The customer is a hobby brand that sells radio-control spares online. It wants a metal-gear digital servo of the 25 g mini class for 1:12 cars, model aircraft and boats, 200,000 a year. Buyers fit it themselves and send it back if it buzzes, strips, burns out or arrives with a loose lead.

It replaces servos in existing models. The body slides in sideways between two rails 37 mm apart and 10 mm deep, and the lead runs out under one of them. The bay is 18 mm wide. Overall, allow 54 mm of length and 37 mm of height, shaft included. It hangs on four standard rubber grommets, which need 4.2 mm holes in a 2 mm plate, on 42.4 x 7.7 mm centres. The output axis lies 6.3 mm from the middle of that pattern, toward the lead. Horns have 25 teeth, 5.9 mm across and 3.5 mm deep, with an M2.5 screw. Mass is 32 g at most with the lead.

At 6 V it must give 0.33 N m at stall, hold 0.1 N m steadily, and turn 60 degrees in 0.06 s unloaded, drawing no more than 9 W. Travel is at least 80 degrees each way, with less than 1.5 degrees of free play at the horn. The shaft must take 33 N sideways at its tip, and 50 N when a thumb presses a horn on.

The receiver supplies 4.8 to 6 V and a pulse of 1520 microseconds at neutral, up to 333 times a second. Its header has three 0.64 mm square pins at 2.54 mm pitch, up to 180 mm away. A 20 N tug on the lead must not reach the joints inside.

Expect dusty tracks and air up to 40 °C, but no immersion. A jammed linkage held at full command for a minute must do no damage.

# The design

## What the motor has to be multiplied by

A 12 mm motor fits the 18 mm bay with room for walls. I take a coreless one, 12 mm long, giving 3.1 mN m at 1.6 A and 27,500 rpm at 6 V. Its winding is 6 / 1.6 = 3.75 ohm. With 0.3 ohm of lead, contacts, bridge and shunt in front, it stalls at 6 / 4.05 = 1.48 A and gives 2.87 mN m. An iron-cored rotor would be heavier to reverse, and rotor inertia counts by the square of the ratio at the output.

At nearly 94% a stage, four gear stages pass 77%. The ratio must then be 0.33 / (0.00287 x 0.77) = 149. I use three stages of 10:38 and one of 11:30, which make 149.7. I expect the motor to drive the unloaded train at about 25,200 rpm. That is 168 rpm at the horn, or 60 degrees in 0.059 s.

## Four stages on three axes

Three stages would mean fewer parts. With 11:30 kept for the last, the other two would need 7.4 to 1 each, so 74 teeth. At module 0.3, the finest hob I have, such a wheel is 22 mm across and too wide for the bay.

Five axes in a row also fail. Their centres span 3 x 7.2 + 8.2 = 29.8 mm. Motor and output radii and two walls bring that to about 44 mm, against 37 between the rails.

So the train folds back on itself. Gears 1 and 3 share a centre pin, and gear 2 turns on a short pin straight above the motor. Motor and output are then 15.4 mm apart. Gear 2 has to pass over the motor's pinion, so its wheel is a dome with teeth on the brim. It covers a moulded tower that carries the short pin, and a window in the tower lets the motor pinion reach wheel 1. Gear 3 goes in upside down, with its pinion beside the output teeth.

## Teeth for a stalled horn

The last mesh carries 0.33 N m / 6 mm = 55 N. It gets module 0.4, a 25 degree pressure angle and 3.3 mm of face. With a form factor of about 0.29, the output teeth see 55 / (3.3 x 0.4 x 0.29) = 144 MPa at the root, which is under half the yield point of half-hard brass bar, about 310 MPa. I estimate 810 MPa on their flanks, which is more than brass takes without bedding in. Brass lets me turn, hob and broach shaft, wheel and spline as one piece, but the flanks stay open: the output gear must go to a harder metal, such as the 42CrMo4 of wheel 3, with its stresses worked out anew.

The three compound pinions are case-hardened 16MnCr5. They run on hardened 1.2 mm pins with 0.02 mm of play. Wheels 1 and 2 are brass. Wheel 3 carries about 0.13 N m, so 23 N on a face of only 1.5 mm, and is 42CrMo4. Each wheel is pressed on its pinion's spigot with 0.025 mm of interference.

Pinions are shifted outward and wheels inward by the same amount, which keeps the centres. From the motor on, wheel teeth are thinned by 0.055, 0.04, 0.03 and 0.05 mm. Play near the motor hardly shows at the horn, while a tight mesh there would stall it. In the last stage each 0.01 mm costs 0.1 degree of free play. But the moulded seats can bring its axes 0.055 mm too close, which takes up 2 x 0.055 x tan 25° = 0.051 mm. The play on the pin gives back 0.009 mm, so thinning by 0.05 mm keeps the mesh free and leaves 0.008 mm for runout. With 0.025 mm, I estimate that about 6% of last meshes would run without play, and the worst would lose about 4% of the torque. So the last mesh's seats need a zone of 0.07 mm, which leaves 0.027 mm for runout.

## Holding the shaft and stopping it

A plain bore in the moulded case would wear under side load and turn into play. I use two ball bearings, 6 x 10 x 2.5 mm above and 4 x 7 x 2 mm inside the gear's underside. Their mid-planes are 5.95 mm apart, and the shaft tip is 6.5 mm above the upper one. A side load of 33 N therefore puts 33 x 12.45 / 5.95 = 69 N on the upper bearing. The upper bearing's bore passes over the spline, so the shaft needs no split.

A steel pin in the output gear meets two lugs on the deck at 97 degrees. The commanded range is 90 each way, and the potentiometer ends at 105. At stall the pin presses with 0.33 / 0.0045 = 73 N. The lugs are hollowed to cradle it.

## Knowing the angle

A magnet and sensor chip would not wear. But the board lies 16 mm below the output gear, so the chip would need a second board, or a long shaft down to it. A 5 kilohm potentiometer under the deck puts its shaft straight up through the lower bearing's boss. Its split blade is 1.5 mm thick and springs into a 1.47 mm socket, so the feedback joint has no play.

## One moulding sets the centres

The case has three parts in PA6-GF30, injection moulded at this volume with 0.5 degree of general draft. The middle one carries motor, pins, lower bearing and potentiometer on a 1.2 mm deck. A separate gear plate would add a joint between the pins' lower and upper seats. The pins' upper ends sit in the top case, which also holds the upper bearing and the ears. The ears' holes are open to the tip by 3 mm slots, so grommets push in from the end.

The moulds must hold the axes' seats within a zone of 0.11 mm as drawn, and those of the last mesh within 0.07 mm before release. That is the hardest demand on them, and I want it measured on first samples.

## Stall heat and the board

The board lies across the bottom, 0.2 mm below the motor's back. Motor tags and potentiometer legs are soldered straight into it, so only the lead needs wires. Two half bridges drive or brake the motor, chopped at 1 kHz, which gives three periods in the shortest command interval.

Each ampere of mean current at stall heats the winding by 1.48 x 3.75 = 5.6 W. After 1 s standing above 0.8 A, or 10 s above 0.25 A, the controller folds back to 0.2 A, or 1.1 W. I estimate about 105 °C in the winding in 40 °C air.

The lead has three 1.2 mm cores and about 220 mm outside the case. It passes through a soft TPE boot, whose neck is clamped between middle case and cover. Two ridges above and two below press into the insulation. Inside, the cores make a slack arch to the board.

## Putting it together and opening it

Pins and motor go into the middle case first. Gears 1 and 2 drop on from above, then gear 3 and the output go down side by side. Upper bearing and top case follow. The potentiometer comes from below with the output held at neutral, then board, boot and cover. Four 1.4 x 22 mm screws from below clamp all three case parts. Neutral is stored at the final test.

With the screws out, the top case pulls off, perhaps with a pin in it, and the gears can be changed. The motor is glued into the middle case, and it and the potentiometer are soldered to the board, so all four are replaced as a set.

## Against the brief

**Fit: met.** The body is 36 mm long between rails 37 mm apart, and 15.5 mm wide over its label in a bay of 18. Overall it is 49 mm long and 32.9 mm high, of 54 and 37 allowed. Grommet holes, ear thickness, output position, spline, horn screw and plug follow the given sizes. The boot's top is 14.2 mm below the ears, clear of a 10 mm rail.

**Mass: to be tested.** With the old motor I count 29 g. That is case 8, gears and pins 8, motor 7, bare board and potentiometer 1.5, bearings and screws 2, lead 2.5. The board's parts, solder and grease come on top.

**Stall torque: missed in hot air.** With a cool winding the nominal is 0.33 N m, on an estimated efficiency and with no margin. At 40 °C the winding's resistance is about 8% higher, which leaves about 0.31 N m. The motor needs the same torque per ampere from a winding of at most 3.75 / 1.08 = 3.47 ohm, any choke included, and may use the 4 mm of height still free, and what the board's parts, solder and grease leave of 3 g. Its maker has to say how long it must be, and the case's heights follow from that. Such a winding only just restores 0.33 N m, so the torque must be measured at 40 °C.

**Speed: to be tested**, because 0.059 s leaves 1%, and only at full speed. Running up the 0.8 g rotor adds roughly 0.015 s, by my estimate. If the buyer times the 60 degrees from rest, which I have to ask, that is a miss. More torque for the rotor's inertia is then not enough, because the full speed must rise too, so motor and ratio have to be chosen anew within the 9 W. **Power: to be tested.** A stall draws 6 x 1.48 = 8.9 W, but with a cool 3.47 ohm winding it draws 6 x 6 / 3.77 = 9.5 W, and a reversal at full speed draws more unless the controller brakes first. So it brakes before any reversal, and holds the supply current to 9 / 6 = 1.5 A. **Travel: met**, at 90 degrees each way for 80.

**Steady 0.1 N m: missed. One-minute jam: to be tested.** At the folded-back current, holding relies on friction in the train, and even so reaches only 0.2 x 0.00194 x 149.7 / 0.77 = 0.075 N m. The controller must allow a lasting 0.35 A in the winding, which holds 0.35 x 0.00194 x 149.7 = 0.10 N m without help from friction, and chop above hearing, through a choke if need be. Smooth current then heats the winding by only 0.35² x 3.75 = 0.46 W, and the 1 kHz buzz is gone. The shunt carries this current only during the pulses, so its mean must not be taken for the winding's. Chopping rate and choke have to be worked out from the new winding's inductance. Until then the limit stays at 0.2 A, because at 1 kHz a mean of 0.35 A would heat the winding by 0.35 x 5.6 = 2.0 W.

**Free play: missed at worst.** Tooth thinning alone gives 0.6 degree, most of it in the last wheel. With play on the pins and moulding spread I expect about 1.2. With the output's seats at the far edge of their zones it can reach 1.5, and less is asked. The 0.07 mm zone would take 0.18 degree off that.

**Shaft loads: to be tested.** With the mesh force added, the lower bearing can see about 90 N, and it alone takes the 50 N push. Both have to be worked out against its static rating.

**Supply and signal: to be tested** over 4.8 to 6 V and at 333 Hz. **Lead: length met**, with about 220 mm for 180; **the 20 N tug to be tested.**

**Dust: to be tested.** Lips cover most of the seams, but the shaft has no seal and 0.15 mm of clearance over the spline's tips, more between them, so fine dust can reach the upper bearing. That needs a seal above it or shields, and neither is in the model yet.

**Volume: 200,000 a year** suits moulding and bar-fed turning; not costed.

The model below still has the old motor, the 1 kHz chopping, the brass output gear, the 0.11 mm zone and an upper bearing without seal or shields, and all five hold up its release. The current limits are program: the 1.5 A must be in before power is tested, and the lasting 0.35 A, which needs smooth current, before holding and the jam are.

design.py (build123d, millimetres) builds the pieces and their assembly, and ends with product, the parts list, where each made piece names the folder of its shop programs. Its other words: bodies: what moves as one, the first standing still; joins: how the copies of a body hold; joints: a tree, each at 0 in the pose drawn; stops: copies that meet at the end of a range; couples: gears, screws, belts and cables; cables: drawn only; order: each copy with the way it comes from, and how far; show: about six seconds of the product at work; stands: false if it is held, hung or bolted down; mounted: what a wall, door or bench holds; part_of: the larger machine; in_place: wound, tied or threaded where it sits; yearly: how many are made in a year; spec: the ratings, loads, sizes and flows of such a product; drives: what moves each axis; tools: tool points with their payload; tolerances: datums, sizes and fits that matter, by piece. Part 1 of 2:

FILE: design.py
"""Mini digital servo, 25 g class: coreless motor, four metal spur stages, two ball bearings, potentiometer feedback."""
import math

from build123d import *


# Heights are from the underside of the case; x runs toward the lead end.
HANG_Z = 25.0
DRAFT = 0.5
SLOPE = math.tan(math.radians(DRAFT))
LEAD_IN = 0.2

# Case outline
CASE_L, CASE_W, CORNER_R, BLEND_R = 36.0, 15.4, 0.9, 0.15
WALL = 1.1
COVER_Z, SEAM_Z, SEAM_BREAK = 1.7, 16.3, 0.08
FIT, STACK_PLAY = 0.05, 0.15  # play a side at the locating lips, and over what must not hold a seam open

# Top case
TOP_L, TOP_W = 35.8, 15.2  # at the ears' underside, where its mould parts
EAR_Z, EAR_T, EAR_SPAN, EAR_R = 19.3, 2.0, 49.0, 0.6
MOUNT_X, MOUNT_Y, MOUNT_D, MOUNT_SLOT = 42.4, 7.7, 4.2, 3.0  # mates with standard servo grommets
MOUNT_BLEND_R, MOUNT_EDGE = 0.3, 0.12
POST_STEP, POST_STEP_X = 0.12, (16.9, 17.1)  # under the ears the corner posts stand back from the side walls, beyond a slanted line
SHOULDER_Z = 28.1
SHOULDER = [(-18.0, 25.0), (-10.1, 27.1), (-9.6, SHOULDER_Z), (9.8, SHOULDER_Z), (18.0, 24.9)]
ROOF_Z, ROOF_X, ROOF_W = 28.4, (-14.3, 13.6), 13.4
ROOF_END_LEAN, ROOF_SIDE_LEAN, ROOF_H = 35.0, 9.0, 3.4
CROWN_Z, BOSS_D, SHAFT_HOLE_D = 28.9, 12.3, 6.2
FRAME_X, FRAME_L, FRAME_W, FRAME_RIM, FRAME_FLOOR_Z = -7.4, 8.6, 13.3, 0.7, 28.55
TONGUE_W = 8.8  # the middle case's end walls rise between the top case's corner posts
CEILING_Z, ATTIC_W, SKIRT_W = 27.2, 10.8, 15.3  # the gear room is a wall's thickness inside the skirt's size
SEAT_Z, SEAT_D, SEAT_BAND = 25.1, 11.8, 5.0
PIN_BOSS_Z, PIN_BOSS_D = 25.0, 3.0  # leaves 0.2 of end play on the centre pin and 0.15 on the short one

# Case screws
SCREW_X, SCREW_Y = 32.6, 12.0
SCREW_D, SCREW_PITCH, SCREW_HEAD_D, SCREW_HEAD_H = 1.4, 0.45, 2.4, 0.65
SCREW_L, SCREW_CLEAR_D, SCREW_PILOT_D, SCREW_PILOT_Z = 22.0, 1.6, 1.2, 23.5
POST_R, ROOM_R = 1.7, 0.4

# Bottom cover
RELIEF_H, RELIEF_R = 0.7, 1.35
FLOOR_T, LIP_T, COVER_LIP_Z = 1.0, 0.8, 2.3

# Gear train, all of it. Stages from the motor: module, pinion teeth, wheel teeth, the pinion's profile shift, pressure angle.
# Teeth, pins and thrust faces run in lithium grease with MoS2, NLGI 1, of friction 0.1 or less.
FAST_STAGE = (0.3, 10, 38, 0.42, 20)
LAST_STAGE = (0.4, 11, 30, 0.3, 25)  # coarse, stout teeth for the brass output wheel
STAGES = [FAST_STAGE] * 3 + [LAST_STAGE]
BACKLASH = (0.055, 0.04, 0.03, 0.05)  # taken off the wheels' teeth, which must not run tight on moulded centres; with the play on the pins it is about 1 degree at the output
CENTRES = [m * (z1 + z2) / 2 for m, z1, z2, _, _ in STAGES]
RATIOS = [z2 / z1 for _, z1, z2, _, _ in STAGES]  # 149.7 to 1 in all
PINIONS = [(m, z1, shift, 0, angle) for m, z1, _, shift, angle in STAGES]
WHEELS = [(m, z2, -shift, thinning, angle) for (m, _, z2, shift, angle), thinning in zip(STAGES, BACKLASH)]
OUTPUT_X = 6.3
CENTRE_X = OUTPUT_X - CENTRES[3]
MOTOR_X = CENTRE_X - CENTRES[0]
TIP_ROOM = 0.2  # between a wheel's teeth and what stands still
PRESS = 0.025  # a pinion's spigot is this much over its wheel's bore
EDGE = 0.1
PIN_D, GEAR_BORE, PIN_TIGHT = 1.2, 1.22, 0.01  # the pins are pressed into blind sockets at both ends; the bores, too small to grind, are sized with a round broach
CENTRE_PIN_Z, CENTRE_PIN_L = 14.8, 12.0
SHORT_PIN_Z, SHORT_PIN_L = 18.7, 8.0
AXIS_ZONE = 0.11  # the moulded seats of the gears' axes lie in a zone of this diameter
SOCKET_LIMIT, PILOT_LIMIT, SEAT_LIMIT = 0.035, 0.04, 0.05  # plus or minus: on the pins' sockets, on the motor's pilot and the lower bearing's boss, and on the upper bearing's seat
MOTOR_PINION_Z, MOTOR_PINION_H, MOTOR_PINION_BORE = 16.4, 1.4, 1.0
# Compound gears: height of the face where pinion and wheel meet, the pinion's face width, its spigot's diameter and length
GEAR_1_Z, PINION_1_H, SPIGOT_1_D, SPIGOT_1_L = 17.55, 1.5, 2.0, 0.9
GEAR_2_Z, PINION_2_H, SPIGOT_2_D, SPIGOT_2_L = 22.0, 2.75, 2.0, 1.65
GEAR_3_Z, PINION_3_H, SPIGOT_3_D, SPIGOT_3_L = 23.1, 3.7, 3.0, 1.8
HUB_D, HUB_L = 2.2, 0.15  # the thrust face beyond a pinion's teeth
WHEEL_1_T, WHEEL_2_T, WHEEL_3_T = 0.8, 1.0, 1.5
DOME_H, DOME_D, DOME_BORE, DOME_CROWN, DOME_EDGE = 4.05, 8.4, 7.2, 1.5, 0.5

# Output gear
TIP_Z, SPLINE_D, SPLINE_L, SPLINE_EDGE = 32.9, 5.9, 4.3, 0.5  # mates with 25-tooth, 5.9 mm servo horns
SPLINE_TEETH, SPLINE_ROOT_D, SPLINE_VEE = 25, 5.3, 90.0
HORN_SCREW_D, HORN_TAP_D, HORN_SINK_D = 2.5, 2.05, 2.7
HORN_THREAD_L, HORN_DRILL_L = 5.0, 6.5
OUTPUT_Z, OUTPUT_T, COLLAR_D, NECK_D, NECK_L = 19.45, 3.3, 6.6, 5.0, 0.7
LEAD_L = 0.2  # the taper that starts the upper bearing
WAIST_D, WAIST_L = 4.2, 2.15  # room for wheel 3
RING_RELIEF = 0.2  # keeps a shoulder off the bearing's other ring
SOCKET_D, SOCKET_W, SOCKET_Z, SOCKET_PILOT_D = 2.15, 1.47, 24.2, 1.45  # it pinches the potentiometer's split blade, so the feedback has no play
SOCKET_SINK_D = 2.3  # leads the blade in
STOP_R, STOP_PIN_D, STOP_PIN_L, STOP_PIN_IN = 4.5, 1.2, 5.0, 2.5  # the pin bottoms in a blind hole, under teeth that never mesh
TRAVEL = 90  # the controller's range, each way
STOP_ANGLE = 97  # the hard stops lie beyond that range, and short of the potentiometer's own ends at 105

# Ball bearings: bore, outside, width
UPPER_BEARING, UPPER_BEARING_Z = (6.0, 10.0, 2.5), 25.15
LOWER_BEARING = (4.0, 7.0, 2.0)
END_PLAY = 0.05
SEAT_TIGHT, POCKET_TIGHT = 0.02, 0.01  # the moulded seat and the turned pocket are this much under their rings

# Inside of the middle case, all of it
DECK_T, LIP_H, LIP_LEAN, LIP_GAP = 1.2, 0.7, 5.0, 6.0
DECK_Z = SEAM_Z - DECK_T
CENTRE_BOSS_D, CENTRE_BOSS_Z, CENTRE_PAD_Z = 2.8, 16.6, 14.0
TOWER_D, TOWER_ROOM_Z, TOWER_ROOF_Z, TOWER_BOSS_D, TOWER_Z = 6.6, 18.1, 19.1, 3.2, 20.3
WINDOW_DRAFT = 10.0  # of the room in the tower, whose core shuts on the cavity in the window
PEDESTAL_D, POT_BORE = 4.8, 2.3
LUG_REACH, LUG_Z, LUG_SEAT_R, LUG_SEAT_DEPTH = 6.1, 19.1, 0.7, 0.4
RIB_T, RIB_H, LEDGE_W = 0.9, 2.6, 0.9
POT_BOSS_D, POT_PILOT_L = 3.1, 3.4
MOTOR_Z = DECK_Z + 0.3  # the motor's seat is let into the deck, so that its back clears the board

# Motor, potentiometer and board, all of it
MOTOR_D, MOTOR_L, MOTOR_BOSS_D, MOTOR_BOSS_H, MOTOR_SHAFT_D = 12.0, 12.0, 5.0, 0.8, 1.0
KNURL_D = 1.01
MOTOR_PLAY, MOTOR_BOSS_PLAY, MOTOR_TAG_PITCH, MOTOR_TAG_D, MOTOR_TAG_L = 0.1, 0.04, 7.0, 0.8, 1.6
PEG_D, PEG_L, PEG_PLAY = 1.2, 0.7, 0.05  # one peg each sets the motor and the potentiometer, the right way round
MOTOR_PEG, POT_PEG = (-4.3, 0), (-2.0, 3.2)
POT_SIDE, POT_H, POT_PLAY, POT_COLLAR_D, POT_COLLAR_H = 9.0, 3.5, 0.03, 3.2, 0.8
POT_Z = DECK_Z - 0.1  # it seats on its two ears, clear of the deck
POT_EAR_PITCH, POT_EAR_W, POT_EAR_T, POT_EAR_HOLE, POT_SCREW_L = 12.2, 2.8, 0.7, 1.5, 3.5
POT_SHAFT_D, POT_BLADE_T, POT_BLADE_L, POT_SLIT = 2.0, 1.5, 2.5, (0.3, 5.0)
POT_LEG_X, POT_LEG_PITCH, POT_LEG_SIDE, POT_LEG_L = -3.3, 2.5, 0.5, 9.7
BOARD_L, BOARD_W, BOARD_T, BOARD_Z, BOARD_CORNER = 29.6, 12.6, 0.8, 2.4, 2.0
BOARD_NOTCH_L, BOARD_NOTCH_W, BOARD_NOTCH_R = 1.5, 5.0, 1.0  # the lead leaves the boot partly below the board's back, and rises through this notch
LEDGE_Z = BOARD_Z + BOARD_T
TAG_HOLE = 1.1  # for the motor's tags and the potentiometer's legs
LEAD_HOLE_X, LEAD_HOLE_PITCH, LEAD_HOLE, SLACK_Z = 5.4, 2.0, 0.8, 7.1  # the lead arches this high from the boot to its holes in the board

# Lead boot, from the outside of the end wall
BOOT_Z, CORE_D = 3.5, 1.2
BOOT_COLLAR, BOOT_COLLAR_L = (6.0, 3.2), 1.3
BOOT_ROOT, BOOT_TIP, BOOT_L = (4.9, 2.4), (5.1, 2.8), 5.1
BOOT_R, BOOT_CREASE = 0.3, 0.08  # its sides rise to a crease where its mould parts
BOOT_NOTCH, BOOT_FLANGE, BOOT_FLANGE_L = (4.8, 2.4), (6.2, 3.4), 0.9
BOOT_SQUEEZE, BOOT_GRIP = 0.15, 0.1  # the boot is this tight in its notch, and on the lead
JAW_L, BITE_H, BITE_W, BITE_PITCH = 1.9, 0.15, 0.5, 0.9  # case and cover clamp the boot's neck over this length, and drive two ridges in it into the lead's insulation

LABEL_T, SIDE_LABEL, SIDE_LABEL_Z, LABEL_R = 0.1, (32.4, 13.0), 8.9, 0.7
TOP_LABEL = (7.0, 11.7)

# Plug: mates with a receiver's header, 0.64 square pins at 2.54 pitch
PLUG_L, PLUG_W, PLUG_T, PLUG_PITCH, PLUG_BEVEL = 14.0, 7.7, 2.6, 2.54, 0.5
PLUG_GRIP_L, PLUG_GRIP_W, PLUG_GRIP_STEP = 5.0, 8.1, 0.3
PLUG_MOUTH, PLUG_WINDOW_X, PLUG_WINDOW = 1.1, 8.5, (3.0, 1.4)
PLUG_WAY, PLUG_NOSE_T, CONTACT_L, CONTACT_SIDE, CONTACT_T = 1.7, 0.7, 11.5, 1.6, 0.2
PLUG_PLACE = Plane((-9.3, 8.5, -11.4), x_dir=(-0.82, -0.45, 0.34), z_dir=(0.56, -0.74, 0.37))

# The lead from boot to plug: a point of the red core, and the way from there to the black one
LEAD = [
    ((25.4, 0, 2.6), (0.2, -1, 0.4)), ((27.5, 0, 0), (0.4, -1, 0.2)), ((28.8, 0.3, -4.0), (0.2, -1, 0)),
    ((28.7, 1.3, -8.4), (0, -1, 0)), ((27.0, 2.5, -12.2), (-0.3, -1, 0.2)), ((23.9, 4.0, -14.9), (-0.2, -0.8, 0.6)),
    ((19.5, 5.5, -16.5), (-0.1, -0.4, 1)), ((13.7, 7.5, -17.8), (0, -0.1, 1)), ((7.4, 8.5, -18.6), (0, 0, 1)),
    ((1.1, 8.7, -19.8), (0, 0, 1)), ((-5.1, 7.5, -20.8), (0, 0, 1)), ((-11.9, 5.7, -21.1), (0, 0, 1)),
    ((-17.6, 2.9, -21.5), (-0.2, 0, 1)), ((-21.8, -1.9, -22.6), (-0.3, 0, 1)), ((-22.9, -7.1, -23.1), (-0.3, 0, 1)),
    ((-20.9, -9.6, -22.0), (-0.2, 0.3, 1)), ((-15.5, -6.0, -20.1), (0, 1, 0.1)), ((-10.6, -1.5, -19.4), (0, 1, -0.4)),
    ((-5.1, 3.0, -18.5), (0, 0.4, -1)), ((1.1, 6.2, -17.2), (0, 0, -1)), ((8.3, 6.0, -15.2), (0, -1, -0.6)),
    ((15.7, 2.5, -12.9), (0, -1, -0.2)), ((22.2, -1.7, -11.5), (0, -1, -0.1)), ((27.3, -5.8, -11.7), (0, -1, 0)),
    ((31.5, -9.5, -13.7), (-0.3, -1, 0.1)), ((33.4, -13.0, -17.6), (-0.3, -1, 0)), ((32.2, -16.0, -21.6), (0, -1, 0.1)),
    ((29.1, -16.8, -23.8), (0.1, -1, -0.1)), ((25.0, -15.0, -24.0), (-0.5, -0.8, -0.25)), ((19.7, -8.4, -23.7), (-0.6, -0.6, -0.5)),
    ((13.8, 2.0, -23.2), (-0.6, -0.4, -0.7)), ((8.9, 9.3, -21.4), (-0.6, -0.3, -0.7)), ((4.3, 11.0, -18.3), (-0.4, -0.3, -0.8)),
    ((-0.3, 11.0, -15.4), (-0.4, -0.8, -0.5)), ((-4.4, 10.6, -13.1), (-0.2, -0.8, -0.7)),
]
TIE_D = 1.3
TIE = [
    (2.1, 4.4, -13.5), (2.3, 4.7, -17.5), (3.3, 5.6, -20.9), (4.5, 8.8, -22.3), (4.8, 12.2, -21.0), (4.7, 12.9, -17.6), (4.9, 10.6, -14.3),
    (5.6, 6.7, -13.7), (6.3, 4.0, -16.0), (6.4, 3.8, -20.0), (5.3, 5.2, -23.2), (3.1, 8.0, -24.3), (1.3, 10.6, -22.3),
]

UP = (Align.CENTER, Align.CENTER, Align.MIN)
DOWN = (Align.CENTER, Align.CENTER, Align.MAX)


def level(z):
    return Plane.XY.offset(z)


def tip_d(module, teeth, shift, *_):
    return module * (teeth + 2 + 2 * shift)


def toothed(module, teeth, shift, thinning, pressure_angle):
    """The outline of an involute spur gear, 2.25 modules deep, with a tooth on +x."""
    alpha = math.radians(pressure_angle)
    tip = tip_d(module, teeth, shift) / 2
    root, base = tip - 2.25 * module, module * teeth / 2 * math.cos(alpha)
    involute = lambda a: math.tan(a) - a
    half = lambda r: (math.pi / 2 + 2 * shift * math.tan(alpha) - thinning / module) / teeth + involute(alpha) - involute(math.acos(min(base / r, 1)))
    polar = lambda r, a: (r * math.cos(a), r * math.sin(a))
    start = max(root, base) if base - root > 0.02 else root
    flank = [start + share * (tip - start) for share in (0, 0.12, 0.35, 0.65, 1)]
    edges = []
    for k in range(teeth):
        a, pitch = 2 * math.pi * k / teeth, 2 * math.pi / teeth
        for side in (-1, 1):
            edges.append(Edge.make_spline([Vector(polar(r, a + side * half(r))) for r in flank]))
            if start > root:
                edges.append(Edge.make_line(polar(root, a + side * half(root)), polar(start, a + side * half(start))))
        edges.append(Edge.make_three_point_arc(polar(tip, a - half(tip)), polar(tip, a), polar(tip, a + half(tip))))
        edges.append(Edge.make_three_point_arc(polar(root, a + half(root)), polar(root, a + pitch / 2), polar(root, a + pitch - half(root))))
    outline = Face(Wire(edges))
    return outline if outline.normal_at().Z > 0 else -outline


def socket_corners():
    """The keyed socket in the output gear: two flats, with the round ends as short chords."""
    half = [(SOCKET_D / 2 * math.cos(a), SOCKET_D / 2 * math.sin(a)) for a in (k / 4 * math.asin(SOCKET_W / SOCKET_D) for k in range(-4, 5, 2))]
    return half + [(-x, -y) for x, y in half]


def room_outline(length, width, inset=0.0):
    """The plan of the room in a case part of that outside size: the four screw posts stand in its corners."""
    post = POST_R + inset
    with BuildSketch() as room:
        Rectangle(length - 2 * (WALL + inset), width - 2 * (WALL + inset))
        with GridLocations(SCREW_X + 2 * post, SCREW_Y + 2 * post, 2, 2):
            RectangleRounded(4 * post, 4 * post, post, mode=Mode.SUBTRACT)
        fillet([v for v in room.vertices() if abs(v.X) > length / 2 - WALL - inset - 0.01 or abs(v.Y) > width / 2 - WALL - inset - 0.01], ROOM_R)
    return room.sketch


def drafted(plan, z, height):
    """Each face of a plan drawn up from z, or down, with draft on all its sides."""
    prisms = [Solid.extrude(Pos(0, 0, z) * face, (0, 0, height)) for face in plan.faces()]
    return [p.draft(p.faces().filter_by(lambda f: abs(f.normal_at().Z) < 0.1), level(z), math.copysign(DRAFT, height)) for p in prisms]


def lead_in(diameter, x, y, z, way, size=LEAD_IN):
    """The cone that breaks the mouth of a hole; way is +1 if the hole runs up from z."""
    return Solid.make_cone(diameter / 2 + size, diameter / 2 - size, 2 * size, Plane((x, y, z), z_dir=(0, 0, way)))


SCREWS = [(sx * SCREW_X / 2, sy * SCREW_Y / 2) for sx in (-1, 1) for sy in (-1, 1)]
POT_SCREWS = [(OUTPUT_X + side * POT_EAR_PITCH / 2, 0) for side in (-1, 1)]


def make_top_skin():
    """The top case as one solid, before it is hollowed."""
    with BuildPart() as skin:
        with BuildSketch(level(EAR_Z)) as plan:
            RectangleRounded(TOP_L, TOP_W, CORNER_R)
        extrude(amount=ROOF_Z - EAR_Z, taper=DRAFT)
        extrude(plan.sketch, amount=SEAM_Z - EAR_Z, taper=DRAFT)
        with BuildSketch(Plane.XZ):
            Polygon((SHOULDER[0][0], 0), (SHOULDER[-1][0], 0), *SHOULDER[::-1], align=None)
        extrude(amount=CASE_W, both=True, mode=Mode.INTERSECT)
        fillet(skin.edges().filter_by(lambda e: e.bounding_box().min.Z > EAR_Z + EAR_T), BLEND_R)
        chamfer(skin.faces().sort_by(Axis.Z)[0].edges(), SEAM_BREAK)
        # Steps at the corner posts
        with BuildPart(mode=Mode.SUBTRACT):
            with BuildSketch(Plane.XZ):
                Polygon((POST_STEP_X[0], SEAM_Z), (CASE_L, SEAM_Z), (CASE_L, EAR_Z), (POST_STEP_X[1], EAR_Z), align=None)
                mirror(about=Plane.YZ)
            extrude(amount=CASE_W, both=True)
            with BuildSketch(level(EAR_Z)):
                RectangleRounded(TOP_L + EDGE, TOP_W - 2 * POST_STEP, CORNER_R)
            extrude(amount=SEAM_Z - EAR_Z, taper=DRAFT, mode=Mode.SUBTRACT)
        # Roof, with bevelled ends and steep sides
        with BuildPart() as roof:
            for drop in (ROOF_H, 0):
                with BuildSketch(level(ROOF_Z - drop)), Locations((sum(ROOF_X) / 2, 0)):
                    Rectangle(ROOF_X[1] - ROOF_X[0] + 2 * drop * math.tan(math.radians(ROOF_END_LEAN)), ROOF_W + 2 * drop * math.tan(math.radians(ROOF_SIDE_LEAN)))
            loft(ruled=True)
            fillet(roof.edges().filter_by(lambda e: e.center().Z > ROOF_Z - ROOF_H + 0.1 and abs(e.center().X - sum(ROOF_X) / 2) > 1), BLEND_R)
        # Ears
        with BuildPart() as ears:
            with BuildSketch(level(EAR_Z)):
                RectangleRounded(EAR_SPAN, TOP_W, EAR_R)
            extrude(amount=EAR_T, taper=DRAFT)
            with BuildSketch(level(EAR_Z)):
                with GridLocations(MOUNT_X, MOUNT_Y, 2, 2):
                    Circle(MOUNT_D / 2)
                with GridLocations(EAR_SPAN, MOUNT_Y, 2, 2):
                    Rectangle(EAR_SPAN - MOUNT_X, MOUNT_SLOT)
            extrude(amount=EAR_T, mode=Mode.SUBTRACT)
            in_slots = lambda e: abs(e.center().X) > CASE_L / 2 and abs(abs(e.center().Y) - MOUNT_Y / 2) < MOUNT_SLOT / 2 + EDGE
            fillet(ears.edges().filter_by(in_slots).filter_by(lambda e: e.bounding_box().size.Z > EAR_T / 2 and abs(e.center().X) > MOUNT_X / 2 and abs(abs(e.center().Y) - MOUNT_Y / 2) > EDGE), MOUNT_BLEND_R)
            with GridLocations(MOUNT_X, MOUNT_Y, 2, 2), Locations((0, 0, EAR_Z + EAR_T)):
                Cone(MOUNT_D / 2 - MOUNT_EDGE, MOUNT_D / 2 + MOUNT_EDGE, 2 * MOUNT_EDGE, align=DOWN, mode=Mode.SUBTRACT)
        # Shaft boss and label frame
        with BuildSketch(level(ROOF_Z)):
            with Locations((OUTPUT_X, 0)):
                Circle(BOSS_D / 2)
            with Locations((FRAME_X, 0)):
                RectangleRounded(FRAME_L, FRAME_W, 0.2)
        extrude(amount=CROWN_Z - ROOF_Z)
        with BuildSketch(level(FRAME_FLOOR_Z)), Locations((FRAME_X, 0)):
            RectangleRounded(FRAME_L - 2 * FRAME_RIM, FRAME_W - 2 * FRAME_RIM, 0.2)
        extrude(amount=CROWN_Z - FRAME_FLOOR_Z, mode=Mode.SUBTRACT)
        fillet(skin.edges().group_by(Axis.Z)[-1], BLEND_R)
    return skin.part


def make_gear_room():
    """The room in the top case, with the bearing seat and the pin bosses standing in it."""
    bore, outside, width = UPPER_BEARING
    seat_floor = UPPER_BEARING_Z + width + STACK_PLAY
    with BuildPart() as room:
        add(drafted(room_outline(TOP_L, SKIRT_W), SEAM_Z, CEILING_Z - SEAM_Z))
        # The ceiling follows the shoulder along the sides, and the roof between them
        with BuildPart(mode=Mode.INTERSECT):
            with BuildSketch(Plane.XZ):
                Polygon((SHOULDER[0][0], 0), (SHOULDER[-1][0], 0), *((x, z - WALL - 0.1) for x, z in SHOULDER[::-1]), align=None)
            extrude(amount=CASE_W, both=True)
            for drop in (ROOF_H, 0):
                with BuildSketch(level(CEILING_Z - drop)), Locations((sum(ROOF_X) / 2, 0)):
                    Rectangle(ROOF_X[1] - ROOF_X[0] - 1.4 + 2 * drop * math.tan(math.radians(ROOF_END_LEAN)), ATTIC_W + 0.1 * drop)
            loft(ruled=True)
        # Bearing housing, tied to both side walls
        with BuildSketch(mode=Mode.PRIVATE) as housing, Locations((OUTPUT_X, 0)):
            Circle(SEAT_D / 2)
            Rectangle(SEAT_BAND, CASE_W)
        add(drafted(housing.sketch, CEILING_Z, SEAT_Z - CEILING_Z), mode=Mode.SUBTRACT)
        # Pin bosses on a rib
        with BuildSketch(level(PIN_BOSS_Z)):
            with Locations((CENTRE_X, 0), (MOTOR_X, 0)):
                Circle(PIN_BOSS_D / 2)
        extrude(amount=CEILING_Z - PIN_BOSS_Z, mode=Mode.SUBTRACT)
        with BuildSketch(level(SEAT_Z)), Locations((MOTOR_X, 0)):
            Rectangle(OUTPUT_X - MOTOR_X, RIB_T, align=(Align.MIN, Align.CENTER))
        extrude(amount=CEILING_Z - SEAT_Z, mode=Mode.SUBTRACT)
        for x, top in ((CENTRE_X, CENTRE_PIN_Z + CENTRE_PIN_L), (MOTOR_X, SHORT_PIN_Z + SHORT_PIN_L)):
            with Locations((x, 0, PIN_BOSS_Z)):
                Cylinder((PIN_D - PIN_TIGHT) / 2, top + LEAD_IN - PIN_BOSS_Z, align=UP)
            add(lead_in(PIN_D, x, 0, PIN_BOSS_Z, 1))
        with Locations((OUTPUT_X, 0, SEAT_Z)):
            Cylinder((outside - SEAT_TIGHT) / 2, seat_floor - SEAT_Z, align=UP)
            Cylinder(outside / 2 - 0.7, seat_floor + RING_RELIEF - SEAT_Z, align=UP)
            Cylinder(SHAFT_HOLE_D / 2, CROWN_Z - SEAT_Z, align=UP)
        add(lead_in(outside, OUTPUT_X, 0, SEAT_Z, 1))
    return room.part


def make_top_case():
    with BuildPart() as case:
        add(make_top_skin())
        add(make_gear_room(), mode=Mode.SUBTRACT)
        # Notches for the middle case's tongues
        with BuildSketch(level(SEAM_Z)):
            Rectangle(CASE_L + 1, TONGUE_W + 2 * FIT)
        extrude(amount=EAR_Z - SEAM_Z, mode=Mode.SUBTRACT)
        for x, y in SCREWS:
            with Locations((x, y, SEAM_Z)):
                Cylinder(SCREW_PILOT_D / 2, SCREW_PILOT_Z - SEAM_Z, align=UP, mode=Mode.SUBTRACT)
            add(lead_in(SCREW_PILOT_D, x, y, SEAM_Z, 1), mode=Mode.SUBTRACT)
    return case.part


def make_peg():
    with BuildPart() as peg:
        Cylinder(PEG_D / 2, PEG_L, align=UP)
        chamfer(peg.edges().group_by(Axis.Z)[-1], LEAD_IN)
    return peg.part


def make_lower_room():
    """All that the core forms in the middle case: board recess, motor bore, potentiometer pocket and through holes."""
    depth = DECK_Z - LEDGE_Z
    bore = MOTOR_D + MOTOR_PLAY + 2 * SLOPE * depth
    pocket = POT_SIDE + 2 * POT_PLAY
    with BuildPart() as room:
        with BuildSketch(level(COVER_Z)):
            add(room_outline(CASE_L, CASE_W))
        extrude(amount=LEDGE_Z - COVER_Z)
        # The wall round the motor and two ribs at the lead end stop at the board, and are its ledges
        with BuildSketch(mode=Mode.PRIVATE) as plan:
            add(room_outline(CASE_L, CASE_W))
            with Locations((MOTOR_X, 0)):
                Circle(bore / 2 + RIB_T, mode=Mode.SUBTRACT)
                Rectangle(MOTOR_D * 0.75, CASE_W, mode=Mode.SUBTRACT)
                with Locations((-MOTOR_D / 2, 0)), GridLocations(0, SCREW_Y, 1, 2):
                    Rectangle(MOTOR_D, 2 * POST_R + 1, mode=Mode.SUBTRACT)
            with Locations((OUTPUT_X + (pocket + RIB_T) / 2, 0)), GridLocations(0, CASE_W, 1, 2):
                Rectangle(RIB_T, 2 * (WALL + LEDGE_W), mode=Mode.SUBTRACT)
            # Two ribs on the end wall lengthen the upper jaw on the boot
            with Locations((CASE_L / 2, 0)), GridLocations(0, 2 * CORE_D, 1, 2):
                Rectangle(2 * JAW_L, RIB_T, mode=Mode.SUBTRACT)
            with Locations((MOTOR_X, 0)):
                Circle(bore / 2)
                Rectangle(MOTOR_X + CASE_L / 2 - WALL, SCREW_Y - 2 * POST_R - 1, align=(Align.MAX, Align.CENTER))
        add(drafted(plan.sketch, LEDGE_Z, depth))
        add(lead_in(bore, MOTOR_X, 0, LEDGE_Z, 1))
        # The motor's seat, with its peg
        with Locations((MOTOR_X, 0, DECK_Z)):
            Cylinder((MOTOR_D + MOTOR_PLAY) / 2 - 0.01, MOTOR_Z - DECK_Z, align=UP)
        with Locations((MOTOR_X, 0, MOTOR_Z)), Locations(MOTOR_PEG):
            add(make_peg(), rotation=(180, 0, 0), mode=Mode.SUBTRACT)
        # The bore that centres the motor's boss, and the room for its pinion
        pilot, room_h = MOTOR_BOSS_D + MOTOR_BOSS_PLAY, TOWER_ROOM_Z - SEAM_Z
        with Locations((MOTOR_X, 0, MOTOR_Z)):
            Cylinder(pilot / 2, SEAM_Z - MOTOR_Z, align=UP)
        add(lead_in(pilot, MOTOR_X, 0, MOTOR_Z, 1))
        with Locations((MOTOR_X, 0, SEAM_Z)):
            Cone(pilot / 2, pilot / 2 - room_h * math.tan(math.radians(WINDOW_DRAFT)), room_h, align=UP)
        # A pad under the deck takes the foot of the centre pin
        with BuildSketch(level(CENTRE_PAD_Z)):
            with Locations((CENTRE_X, 0)):
                Rectangle(2 * (POT_SCREWS[0][0] - CENTRE_X), CENTRE_BOSS_D)
            with Locations((MOTOR_X, 0)):
                Circle(bore / 2 + EDGE, mode=Mode.SUBTRACT)
        extrude(amount=DECK_Z - CENTRE_PAD_Z, mode=Mode.SUBTRACT)
        # Potentiometer pocket: two ribs on its flats, and a boss above each ear
        with BuildSketch(Plane.XZ) as ribs:
            with Locations((OUTPUT_X, DECK_Z)), GridLocations(pocket + RIB_T, 0, 2, 1):
                Rectangle(RIB_T, RIB_H, align=(Align.CENTER, Align.MAX))
            chamfer(ribs.vertices().group_by(Axis.Y)[0].sort_by(Axis.X)[1:3], 2 * LEAD_IN)
        extrude(amount=CASE_W / 2, both=True, mode=Mode.SUBTRACT)
        ear_z = POT_Z - POT_H + POT_EAR_T
        for x, y in POT_SCREWS:
            with Locations((x, y, ear_z)):
                Cylinder(POT_BOSS_D / 2, DECK_Z - ear_z, align=UP, mode=Mode.SUBTRACT)
                Cylinder(SCREW_PILOT_D / 2, POT_PILOT_L, align=UP)
            add(lead_in(SCREW_PILOT_D, x, y, ear_z, 1))
        with Locations((OUTPUT_X, 0, DECK_Z)):
            Cylinder(POT_COLLAR_D / 2 + FIT, POT_Z + POT_COLLAR_H + STACK_PLAY - DECK_Z, align=UP)
            boss_h = OUTPUT_Z + LOWER_BEARING[2] - DECK_Z
            Cone(POT_BORE / 2 + SLOPE * boss_h, POT_BORE / 2, boss_h, align=UP)
            with Locations(POT_PEG):
                Cylinder(PEG_D / 2 + FIT, PEG_L, align=UP)
        add(lead_in(POT_COLLAR_D, OUTPUT_X, 0, DECK_Z, 1))
        with Locations(*((x, y, COVER_Z) for x, y in SCREWS)):
            Cone(SCREW_CLEAR_D / 2 + SLOPE * (SEAM_Z - COVER_Z), SCREW_CLEAR_D / 2, SEAM_Z - COVER_Z, align=UP)
    return room.part


def make_middle_skin():
    """The middle case as one solid, with all that stands on its deck."""
    bore, _, width = LOWER_BEARING
    with BuildPart() as skin:
        with BuildSketch(level(COVER_Z)):
            RectangleRounded(CASE_L, CASE_W, CORNER_R)
        extrude(amount=EAR_Z - STACK_PLAY - COVER_Z, taper=DRAFT)
        # Above the seam only the two tongues are left
        with BuildSketch(level(SEAM_Z)):
            Rectangle(CASE_L, CASE_W)
            with GridLocations(CASE_L, 0, 2, 1):
                Rectangle(2 * WALL + 0.3, TONGUE_W, mode=Mode.SUBTRACT)
        extrude(amount=EAR_Z - SEAM_Z, mode=Mode.SUBTRACT)
        # The lips locate the top case between its side walls and between its corner posts, and leave a gap for wheel 1
        with BuildSketch(level(SEAM_Z)):
            add(room_outline(TOP_L, SKIRT_W, FIT))
            Rectangle(CASE_L, SKIRT_W - 2 * (WALL + FIT + LIP_T), mode=Mode.SUBTRACT)
            with Locations((CENTRE_X, 0)):
                Rectangle(LIP_GAP, CASE_W, mode=Mode.SUBTRACT)
        extrude(amount=LIP_H, taper=LIP_LEAN)
        # What stands round wheel 1 is cut back all the way up, so that gear 1 drops straight on its pin
        with BuildPart():
            # The tower over the motor pinion, with the boss for the short pin
            for diameter, top in ((TOWER_D, TOWER_ROOF_Z), (TOWER_BOSS_D, TOWER_Z)):
                with BuildSketch(level(SEAM_Z)), Locations((MOTOR_X, 0)):
                    Circle(diameter / 2)
                extrude(amount=top - SEAM_Z, taper=DRAFT)
            # The pedestal of the lower bearing
            with BuildSketch(level(SEAM_Z)), Locations((OUTPUT_X, 0)):
                Circle(PEDESTAL_D / 2)
            extrude(amount=OUTPUT_Z - SEAM_Z, taper=DRAFT)
            # The two stop lugs, each with a hollow that cradles the stop pin
            stop = math.radians(STOP_ANGLE)
            seat = Vector(STOP_R, STOP_PIN_D / 2 - LUG_SEAT_R).rotate(Axis.Z, STOP_ANGLE)
            face_x = STOP_R * math.cos(stop) - STOP_PIN_D / 2 + LUG_SEAT_DEPTH
            with BuildSketch(level(SEAM_Z)), Locations((OUTPUT_X + face_x, 0)):
                Rectangle(PEDESTAL_D / 2, 2 * LUG_REACH, align=(Align.MAX, Align.CENTER))
            extrude(amount=LUG_Z - SEAM_Z, taper=DRAFT)
            with Locations((OUTPUT_X + seat.X, 0, SEAM_Z)), GridLocations(0, 2 * seat.Y, 1, 2):
                Cylinder(LUG_SEAT_R, LUG_Z - SEAM_Z, align=UP, mode=Mode.SUBTRACT)
            room_r = tip_d(*WHEELS[0]) / 2 + TIP_ROOM
            with Locations((CENTRE_X, 0, SEAM_Z)):
                Cone(room_r, room_r + SLOPE * (TOWER_Z - SEAM_Z), TOWER_Z - SEAM_Z, align=UP, mode=Mode.SUBTRACT)
        with Locations((CENTRE_X, 0, SEAM_Z)):
            Cylinder(CENTRE_BOSS_D / 2, CENTRE_BOSS_Z - SEAM_Z, align=UP)
        for x, floor, top in ((CENTRE_X, CENTRE_PIN_Z, CENTRE_BOSS_Z), (MOTOR_X, SHORT_PIN_Z, TOWER_Z)):
            with Locations((x, 0, floor)):
                Cylinder((PIN_D - PIN_TIGHT) / 2, top - floor, align=UP, mode=Mode.SUBTRACT)
            add(lead_in(PIN_D, x, 0, top, -1, EDGE), mode=Mode.SUBTRACT)
        # The boss for the lower bearing
        with Locations((OUTPUT_X, 0, OUTPUT_Z)):
            Cylinder(bore / 2, width, align=UP)
        chamfer(skin.edges().group_by(Axis.Z)[-1], LEAD_IN)
    return skin.part


def make_boot_notch():
    with BuildPart() as notch, Locations((CASE_L / 2 - 2 * WALL, 0, COVER_Z)):
        Box(2 * WALL, BOOT_NOTCH[0], BOOT_Z + BOOT_NOTCH[1] / 2 - COVER_Z, align=(Align.MIN, Align.CENTER, Align.MIN))
    return notch.part


def make_middle_case():
    with BuildPart() as case:
        add(make_middle_skin())
        add(make_lower_room(), mode=Mode.SUBTRACT)
        add(make_boot_notch(), mode=Mode.SUBTRACT)
    return case.part


def make_cover_skin():
    """The outside of the bottom cover, with its corners relieved for the screw heads."""
    with BuildPart() as skin:
        with BuildSketch(level(COVER_Z)):
            RectangleRounded(CASE_L, CASE_W, CORNER_R)
        extrude(amount=-COVER_Z, taper=2 * DRAFT)
        fillet(skin.faces().sort_by(Axis.Z)[0].edges(), 0.25)
        chamfer(skin.faces().sort_by(Axis.Z)[-1].edges(), SEAM_BREAK)
        with BuildSketch(), GridLocations(SCREW_X + 2 * RELIEF_R, SCREW_Y + 2 * RELIEF_R, 2, 2):
            RectangleRounded(4 * RELIEF_R, 4 * RELIEF_R, RELIEF_R)
        extrude(amount=RELIEF_H, mode=Mode.SUBTRACT)
    return skin.part


def make_bottom_cover():
    with BuildPart() as cover:
        add(make_cover_skin())
        # The lip locates in the middle case and keeps the board on its ledges
        with BuildSketch(level(COVER_Z)):
            add(room_outline(CASE_L, CASE_W, FIT))
            with Locations((CASE_L / 2, 0)):
                Rectangle(2 * (JAW_L + BOOT_FLANGE_L + LEAD_IN), TONGUE_W, mode=Mode.SUBTRACT)
        extrude(amount=COVER_LIP_Z - COVER_Z)
        chamfer(cover.faces().sort_by(Axis.Z)[-1].edges().filter_by(Axis.X).filter_by(lambda e: abs(e.center().Y) > SCREW_Y / 2), LEAD_IN)
        with BuildSketch(level(FLOOR_T)):
            add(room_outline(CASE_L, CASE_W, FIT + LIP_T))
        extrude(amount=COVER_LIP_Z - FLOOR_T, mode=Mode.SUBTRACT)
        # The tongue closes the boot's notch and squeezes its neck onto the lead
        with Locations((CASE_L / 2 - JAW_L, 0, COVER_Z)):
            Box(JAW_L - SEAM_BREAK, BOOT_NOTCH[0] - 2 * FIT, BOOT_Z - BOOT_NOTCH[1] / 2 - COVER_Z, align=(Align.MIN, Align.CENTER, Align.MIN))
        with Locations(*SCREWS):
            Cylinder(SCREW_CLEAR_D / 2, COVER_Z, align=UP, mode=Mode.SUBTRACT)
    return cover.part


def boot_section(width, height):
    with BuildSketch() as section:
        side, top = width / 2 - BOOT_CREASE, height / 2
        Polygon((width / 2, 0), (side, top), (-side, top), (-width / 2, 0), (-side, -top), (side, -top), align=None)
        fillet(section.vertices().filter_by(lambda v: abs(v.Y) > EDGE), BOOT_R)
    return section.sketch


def make_lead_way():
    """The way for the lead through the boot, with two ridges above and below in the neck."""
    height = CORE_D - BOOT_GRIP
    with BuildPart() as way:
        with BuildSketch(Plane.YZ):
            SlotOverall(3 * CORE_D - BOOT_GRIP, height)
        extrude(amount=BOOT_L, both=True)
        with BuildSketch(Plane.XZ), Locations(((BOOT_SQUEEZE - JAW_L) / 2, 0)), GridLocations(BITE_PITCH, height, 2, 2):
            Ellipse(BITE_W / 2, BITE_H)
        extrude(amount=2 * CORE_D, both=True, mode=Mode.SUBTRACT)
    return way.part


def make_lead_boot():
    """Its origin is the middle of the face that lies against the outside of the end wall."""
    with BuildPart() as boot:
        with BuildSketch(Plane.YZ):
            add(boot_section(*BOOT_COLLAR))
        extrude(amount=BOOT_COLLAR_L)
        fillet(boot.faces().sort_by(Axis.X)[-1].edges(), 0.25)
        for x, size in ((BOOT_COLLAR_L, BOOT_ROOT), (BOOT_L, BOOT_TIP)):
            with BuildSketch(Plane.YZ.offset(x)):
                add(boot_section(*size))
        loft(ruled=True)
        fillet(boot.faces().sort_by(Axis.X)[-1].edges(), 0.25)
        with BuildSketch(Plane.YZ):
            RectangleRounded(*(side + 2 * BOOT_SQUEEZE for side in BOOT_NOTCH), BOOT_R)
        extrude(amount=BOOT_SQUEEZE - JAW_L)
        with BuildSketch(Plane.YZ.offset(BOOT_SQUEEZE - JAW_L)):
            RectangleRounded(*BOOT_FLANGE, BOOT_R)
        extrude(amount=-BOOT_FLANGE_L)
        add(make_lead_way(), mode=Mode.SUBTRACT)
    return boot.part


def make_label(size, radius):
    with BuildPart() as label:
        with BuildSketch():
            RectangleRounded(*size, radius)
        extrude(amount=LABEL_T)
    return label.part


def make_side_label():
    return make_label(SIDE_LABEL, LABEL_R)


def make_top_label():
    return make_label(TOP_LABEL, LABEL_R / 2)


def make_motor_pinion():
    with BuildPart() as pinion:
        extrude(toothed(*PINIONS[0]), amount=MOTOR_PINION_H)
        with Locations(Plane.YX):
            CounterSinkHole(MOTOR_PINION_BORE / 2, MOTOR_PINION_BORE / 2 + EDGE, MOTOR_PINION_H, 90)
    return pinion.part


def make_pinion(gear, face, spigot_d, spigot_l):
    """Teeth and thrust face above z = 0; below it the spigot that is pressed into the wheel."""
    with BuildPart() as pinion:
        extrude(toothed(*gear), amount=face)
        Cylinder(HUB_D / 2, face + HUB_L, align=UP)
        Cylinder((spigot_d + PRESS) / 2, spigot_l, align=DOWN)
        chamfer(pinion.edges().group_by(Axis.Z)[0], EDGE)
        Cylinder(GEAR_BORE / 2, 2 * (face + spigot_l), mode=Mode.SUBTRACT)
        for z, way in ((-spigot_l, 1), (face + HUB_L, -1)):
            add(lead_in(GEAR_BORE, 0, 0, z, way, EDGE), mode=Mode.SUBTRACT)
    return pinion.part


def make_pinion_1():
    return make_pinion(PINIONS[1], PINION_1_H, SPIGOT_1_D, SPIGOT_1_L)


def make_pinion_2():
    return make_pinion(PINIONS[2], PINION_2_H, SPIGOT_2_D, SPIGOT_2_L)


def make_pinion_3():
    return make_pinion(PINIONS[3], PINION_3_H, SPIGOT_3_D, SPIGOT_3_L)


def make_flat_wheel(gear, thickness, bore):
    """It lies below z = 0, the face that stops on its pinion's teeth."""
    with BuildPart() as wheel:
        extrude(toothed(*gear), amount=-thickness)
        CounterSinkHole(bore / 2, bore / 2 + EDGE, thickness, 90)
    return wheel.part


def make_wheel_1():
    return make_flat_wheel(WHEELS[0], WHEEL_1_T, SPIGOT_1_D)


def make_wheel_2():
    """A dome that covers the tower, with the teeth on its brim."""
    with BuildPart() as wheel:
        Cylinder(DOME_D / 2, DOME_H, align=DOWN)
        chamfer(wheel.edges().group_by(Axis.Z)[-1], DOME_EDGE)
        with BuildSketch(level(-DOME_H)):
            add(toothed(*WHEELS[1]))
        extrude(amount=WHEEL_2_T)
        with Locations((0, 0, -DOME_CROWN)):
            Cylinder(DOME_BORE / 2, DOME_H, align=DOWN, mode=Mode.SUBTRACT)
        CounterSinkHole(SPIGOT_2_D / 2, SPIGOT_2_D / 2 + EDGE, DOME_H, 90)
    return wheel.part


def make_wheel_3():
    return make_flat_wheel(WHEELS[2], WHEEL_3_T, SPIGOT_3_D)

def make_output_gear():
    """Wheel, shaft and spline in one; z = 0 is its underside."""
    height, journal_z = TIP_Z - OUTPUT_Z, UPPER_BEARING_Z - OUTPUT_Z
    spline_z = height - SPLINE_L
    pocket_d, pocket_h = LOWER_BEARING[1] - POCKET_TIGHT, LOWER_BEARING[2]
    with BuildPart() as gear:
        with BuildSketch(level(spline_z)):
            Circle(SPLINE_D / 2)
            with PolarLocations(SPLINE_ROOT_D / 2, SPLINE_TEETH):
                flare = 0.4 * math.tan(math.radians(SPLINE_VEE / 2))
                Polygon((0, 0), (0.4, -flare), (0.4, flare), align=None, mode=Mode.SUBTRACT)
        extrude(amount=SPLINE_L)
        with Locations((0, 0, height)):
            Cone(SPLINE_D / 2 - SPLINE_EDGE + SPLINE_L, SPLINE_D / 2 - SPLINE_EDGE, SPLINE_L, align=DOWN, mode=Mode.INTERSECT)
        with BuildSketch(Plane.XZ):
            journal, neck_z = UPPER_BEARING[0] / 2, spline_z - NECK_L
            collar_z = OUTPUT_T + WAIST_L
            Polygon((0, 0), (WAIST_D / 2, 0), (WAIST_D / 2, collar_z), (COLLAR_D / 2, collar_z), (COLLAR_D / 2, journal_z), (journal, journal_z),
                    (journal, neck_z - LEAD_L), (SPLINE_D / 2, neck_z), (NECK_D / 2, neck_z), (NECK_D / 2, spline_z), (0, spline_z), align=None)
        revolve(axis=Axis.Z)
        extrude(toothed(*WHEELS[3]), amount=OUTPUT_T)
        # Bearing pocket, and the socket for the potentiometer's blade
        Cylinder(pocket_d / 2, pocket_h, align=UP, mode=Mode.SUBTRACT)
        Cone(pocket_d / 2 + EDGE, pocket_d / 2 - EDGE, 2 * EDGE, align=UP, mode=Mode.SUBTRACT)
        Cylinder(LOWER_BEARING[1] / 2 - 0.6, pocket_h + RING_RELIEF, align=UP, mode=Mode.SUBTRACT)
        with BuildSketch():
            Polygon(*socket_corners(), align=None)
        extrude(amount=SOCKET_Z - OUTPUT_Z, mode=Mode.SUBTRACT)
        Cylinder(SOCKET_PILOT_D / 2, height, align=UP, mode=Mode.SUBTRACT)
        with Locations((0, 0, pocket_h + RING_RELIEF)):
            Cone(SOCKET_SINK_D / 2, 0, SOCKET_SINK_D / 2, align=UP, mode=Mode.SUBTRACT)
        # Horn screw hole, M2.5
        with Locations((0, 0, height)):
            Cylinder(HORN_SCREW_D / 2, HORN_THREAD_L, align=DOWN, mode=Mode.SUBTRACT)
            Cylinder(HORN_TAP_D / 2, HORN_DRILL_L, align=DOWN, mode=Mode.SUBTRACT)
            Cone(HORN_SINK_D / 2 - 0.3, HORN_SINK_D / 2, 0.3, align=DOWN, mode=Mode.SUBTRACT)
        with Locations((STOP_R, 0)):
            Cylinder(STOP_PIN_D / 2, STOP_PIN_IN, align=UP, mode=Mode.SUBTRACT)
    return gear.part


def make_control_board():
    """The bare board; it is fitted turned over, with its parts toward the bottom cover."""
    with BuildPart() as board:
        with BuildSketch() as outline:
            Rectangle(BOARD_L, BOARD_W)
            chamfer(outline.vertices(), BOARD_CORNER)
            with Locations((BOARD_L / 2, 0)):
                RectangleRounded(2 * BOARD_NOTCH_L, BOARD_NOTCH_W, BOARD_NOTCH_R, mode=Mode.SUBTRACT)
            with Locations((MOTOR_X, 0)), GridLocations(0, MOTOR_TAG_PITCH, 1, 2):
                Circle(TAG_HOLE / 2, mode=Mode.SUBTRACT)
            with Locations((OUTPUT_X + POT_LEG_X, 0)), GridLocations(0, POT_LEG_PITCH, 1, 3):
                Circle(TAG_HOLE / 2, mode=Mode.SUBTRACT)
            with Locations((LEAD_HOLE_X, 0)), GridLocations(0, LEAD_HOLE_PITCH, 1, 3):
                Circle(LEAD_HOLE / 2, mode=Mode.SUBTRACT)
        extrude(amount=BOARD_T)
    return board.part


def make_pin(diameter, length):
    with BuildPart() as pin:
        Cylinder(diameter / 2, length, align=UP)
        chamfer(pin.edges().filter_by(GeomType.CIRCLE), LEAD_IN)
    return pin.part


def make_screw(length):
    """A thread-forming screw with a low pan head and a cross recess; the shank points to -z."""
    with BuildPart() as screw:
        Cylinder(SCREW_HEAD_D / 2, SCREW_HEAD_H, align=UP)
        fillet(screw.edges().group_by(Axis.Z)[-1], 0.4)
        Cylinder(SCREW_D / 2, length, align=DOWN)
        chamfer(screw.edges().group_by(Axis.Z)[0], 0.25)
        for plane in (Plane.XZ, Plane.YZ):
            with BuildSketch(plane):
                Polygon((-0.75, SCREW_HEAD_H), (-0.2, -0.1), (0.2, -0.1), (0.75, SCREW_HEAD_H), align=None)
            extrude(amount=0.18, both=True, mode=Mode.SUBTRACT)
    return screw.part


def make_inner_ring(bore, outside, width):
    with BuildPart() as ring:
        Cylinder(bore / 2 + 0.45, width, align=UP)
        Cylinder(bore / 2, width, align=UP, mode=Mode.SUBTRACT)
        chamfer(ring.edges().filter_by(GeomType.CIRCLE).group_by(SortBy.RADIUS)[0], EDGE)
    return ring.part


def make_outer_ring(bore, outside, width):
    with BuildPart() as ring:
        Cylinder(outside / 2, width, align=UP)
        chamfer(ring.edges().filter_by(GeomType.CIRCLE), EDGE)
        Cylinder(bore / 2 + 0.48, width, align=UP, mode=Mode.SUBTRACT)
        with Locations((0, 0, 0), (0, 0, width)):
            Cylinder(outside / 2 - 0.45, 0.5, mode=Mode.SUBTRACT)
    return ring.part


def make_motor_can():
    """Can, magnet, bearings and brush cap; z = 0 is the front face, which has one locating hole."""
    with BuildPart() as can:
        Cylinder(MOTOR_D / 2, MOTOR_L, align=DOWN)
        chamfer(can.edges().filter_by(GeomType.CIRCLE), 0.3)
        Cylinder(MOTOR_BOSS_D / 2, MOTOR_BOSS_H, align=UP)
        with Locations((0, 0, -MOTOR_L)), GridLocations(0, MOTOR_TAG_PITCH, 1, 2):
            Cylinder(MOTOR_TAG_D / 2, MOTOR_TAG_L, align=DOWN)
        chamfer(can.edges().group_by(Axis.Z)[0], LEAD_IN)
        with Locations(MOTOR_PEG):
            Cylinder((PEG_D + PEG_PLAY) / 2, PEG_L + LEAD_IN, align=DOWN, mode=Mode.SUBTRACT)
        with Locations((0, 0, MOTOR_BOSS_H)):
            Cylinder(MOTOR_SHAFT_D / 2 + 0.02, MOTOR_L, align=DOWN, mode=Mode.SUBTRACT)
        add(make_motor_cup(0.2), mode=Mode.SUBTRACT)
    return can.part


def make_motor_cup(gap=0.0):
    """The ironless winding on its commutator disc, or with a gap the room that it turns in."""
    with BuildPart() as cup:
        with Locations((0, 0, -1.5 + gap)):
            Cylinder(MOTOR_D / 2 - 0.8 + gap, MOTOR_L - 3.5 + 2 * gap, align=DOWN)
            Cylinder(MOTOR_D / 2 - 1.3 - gap, MOTOR_L - 4.5, align=DOWN, mode=Mode.SUBTRACT)
    return cup.part


def make_motor_rotor():
    with BuildPart() as rotor:
        with Locations((0, 0, 1 - MOTOR_L)):
            Cylinder(MOTOR_SHAFT_D / 2, MOTOR_L - 1 + MOTOR_PINION_Z + MOTOR_PINION_H - MOTOR_Z, align=UP)
        chamfer(rotor.edges().group_by(Axis.Z)[-1], EDGE)
        with Locations((0, 0, MOTOR_PINION_Z - MOTOR_Z)):
            Cylinder(KNURL_D / 2, MOTOR_PINION_H - EDGE, align=UP)
        add(make_motor_cup())
    return rotor.part


def make_pot_body():
    """z = 0 is the face toward the deck. Its back plate has two ears for screws, and three long legs reach the board."""
    with BuildPart() as pot:
        Box(POT_SIDE, POT_SIDE, POT_H, align=DOWN)
        chamfer(pot.edges().filter_by(Axis.Z), 0.6)
        chamfer(pot.edges().group_by(Axis.Z)[-1], LEAD_IN)
        Cylinder(POT_COLLAR_D / 2, POT_COLLAR_H, align=UP)
        with Locations(POT_PEG):
            add(make_peg())
        with BuildSketch(level(-POT_H)):
            SlotCenterToCenter(POT_EAR_PITCH, POT_EAR_W)
            with GridLocations(POT_EAR_PITCH, 0, 2, 1):
                Circle(POT_EAR_HOLE / 2, mode=Mode.SUBTRACT)
        extrude(amount=POT_EAR_T)
        with Locations((POT_LEG_X, 0, -POT_H)), GridLocations(0, POT_LEG_PITCH, 1, 3):
            Box(POT_LEG_SIDE, POT_LEG_SIDE, POT_LEG_L, align=DOWN)
        chamfer(pot.edges().group_by(Axis.Z)[0], POT_LEG_SIDE / 3)
        with Locations((0, 0, POT_COLLAR_H)):
            Cylinder(POT_SHAFT_D / 2 + 0.02, POT_H, align=DOWN, mode=Mode.SUBTRACT)
    return pot.part


def make_pot_shaft():
    top = SOCKET_Z - LEAD_IN - POT_Z
    with BuildPart() as shaft:
        with Locations((0, 0, top)):
            Cylinder(POT_SHAFT_D / 2, top + POT_H - POT_COLLAR_H - END_PLAY, align=DOWN)
            with GridLocations(0, POT_BLADE_T + POT_SHAFT_D, 1, 2):
                Box(POT_SHAFT_D, POT_SHAFT_D, POT_BLADE_L, align=DOWN, mode=Mode.SUBTRACT)
        chamfer(shaft.edges().group_by(Axis.Z)[-1], LEAD_IN)
        with Locations((0, 0, top)):
            Box(POT_SHAFT_D, *POT_SLIT, align=DOWN, mode=Mode.SUBTRACT)
    return shaft.part


def make_plug_housing():
    """From the wire end at x = 0 to the nose; the latch windows are on the -z side."""
    along = (Align.MIN, Align.CENTER, Align.CENTER)
    with BuildPart() as plug:
        Box(PLUG_L, PLUG_W, PLUG_T, align=along)
        chamfer(plug.edges().filter_by(Axis.X).group_by(Axis.Z)[-1], PLUG_BEVEL)
        with Locations((0, 0, PLUG_GRIP_STEP / 2)):
            Box(PLUG_GRIP_L, PLUG_GRIP_W, PLUG_T + PLUG_GRIP_STEP, align=along)
        with Locations((PLUG_GRIP_L / 2, 0, PLUG_T / 2 + PLUG_GRIP_STEP)):
            Cylinder(0.35, 0.3, mode=Mode.SUBTRACT)
        with GridLocations(0, PLUG_PITCH, 1, 3):
            Box(PLUG_L - PLUG_NOSE_T, PLUG_WAY, PLUG_WAY, align=along, mode=Mode.SUBTRACT)
            Box(PLUG_L, PLUG_MOUTH, PLUG_MOUTH, align=along, mode=Mode.SUBTRACT)
            with Locations((PLUG_WINDOW_X, 0, 0)):
                Box(*PLUG_WINDOW, PLUG_T, align=DOWN, mode=Mode.SUBTRACT)
    return plug.part


def make_plug_contact():
    """A crimp socket with a lance that springs into the housing's window; it lies as in the housing."""
    along = (Align.MAX, Align.CENTER, Align.CENTER)
    with BuildPart() as contact:
        with Locations((PLUG_L - PLUG_NOSE_T - END_PLAY, 0, 0)):
            Box(CONTACT_L, CONTACT_SIDE, CONTACT_SIDE, align=along)
            Box(CONTACT_L, CONTACT_SIDE - 2 * CONTACT_T, CONTACT_SIDE - 2 * CONTACT_T, align=along, mode=Mode.SUBTRACT)
        with BuildSketch(Plane.XZ):
            catch, floor = PLUG_WINDOW_X - PLUG_WINDOW[0] / 2 + END_PLAY, -CONTACT_SIDE / 2
            Polygon((catch, floor), (catch, floor - 0.4), (catch + 2, floor), align=None)
        extrude(amount=0.4, both=True)
    return contact.part


def make_twist_tie():
    with BuildPart() as tie:
        with BuildLine():
            way = Spline(*TIE)
        with BuildSketch(Plane(way @ 0, z_dir=way % 0)):
            Circle(TIE_D / 2)
        sweep()
    return tie.part


def at(x, y, z, turn=0.0, flip=False):
    """A place in the case's heights, turned about z, or upside down."""
    return Location((x, y, z + HANG_Z), (180 if flip else 0, 0, turn))


def point(x, y, z):
    return [round(x, 3), round(y, 3), round(z + HANG_Z, 3)]


def headings(points):
    """The way that a smooth line takes at each of its points."""
    steps = [(Vector(b) - Vector(a)).normalized() for a, b in zip(points, points[1:])]
    return [(a + b).normalized() for a, b in zip([steps[0], *steps], [*steps, steps[-1]])]


def through(way):
    return [["case", point(*p), [round(v, 3) for v in heading]] for p, heading in way]


def lead_core(side):
    """The way of one core from its hole in the board, over a slack arch and through the boot, to its contact; side is 1 for black, 0 for red and -1 for white."""
    outward, boot_start, boot_end = (1, 0, 0), CASE_L / 2 - JAW_L - BOOT_FLANGE_L, CASE_L / 2 + BOOT_L - 0.5
    way = [((LEAD_HOLE_X, -side * LEAD_HOLE_PITCH, LEDGE_Z), (0, 0, 1)), ((LEAD_HOLE_X + SLACK_Z - BOOT_Z, -side * (LEAD_HOLE_PITCH + CORE_D) / 2, SLACK_Z), outward)]
    way += [((x, -side * CORE_D, BOOT_Z), outward) for x in (boot_start, boot_end)]
    for (here, across), heading in zip(LEAD, headings([(boot_end, 0, BOOT_Z), *(p for p, _ in LEAD), PLUG_PLACE.origin])[1:]):
        across = (Vector(across) - heading * heading.dot(Vector(across))).normalized()
        way.append((Vector(here) + across * side * CORE_D, heading))
    return through(way + [(PLUG_PLACE.from_local_coords((x, side * PLUG_PITCH, 0)), PLUG_PLACE.x_dir) for x in (0, PLUG_GRIP_L - 1)])
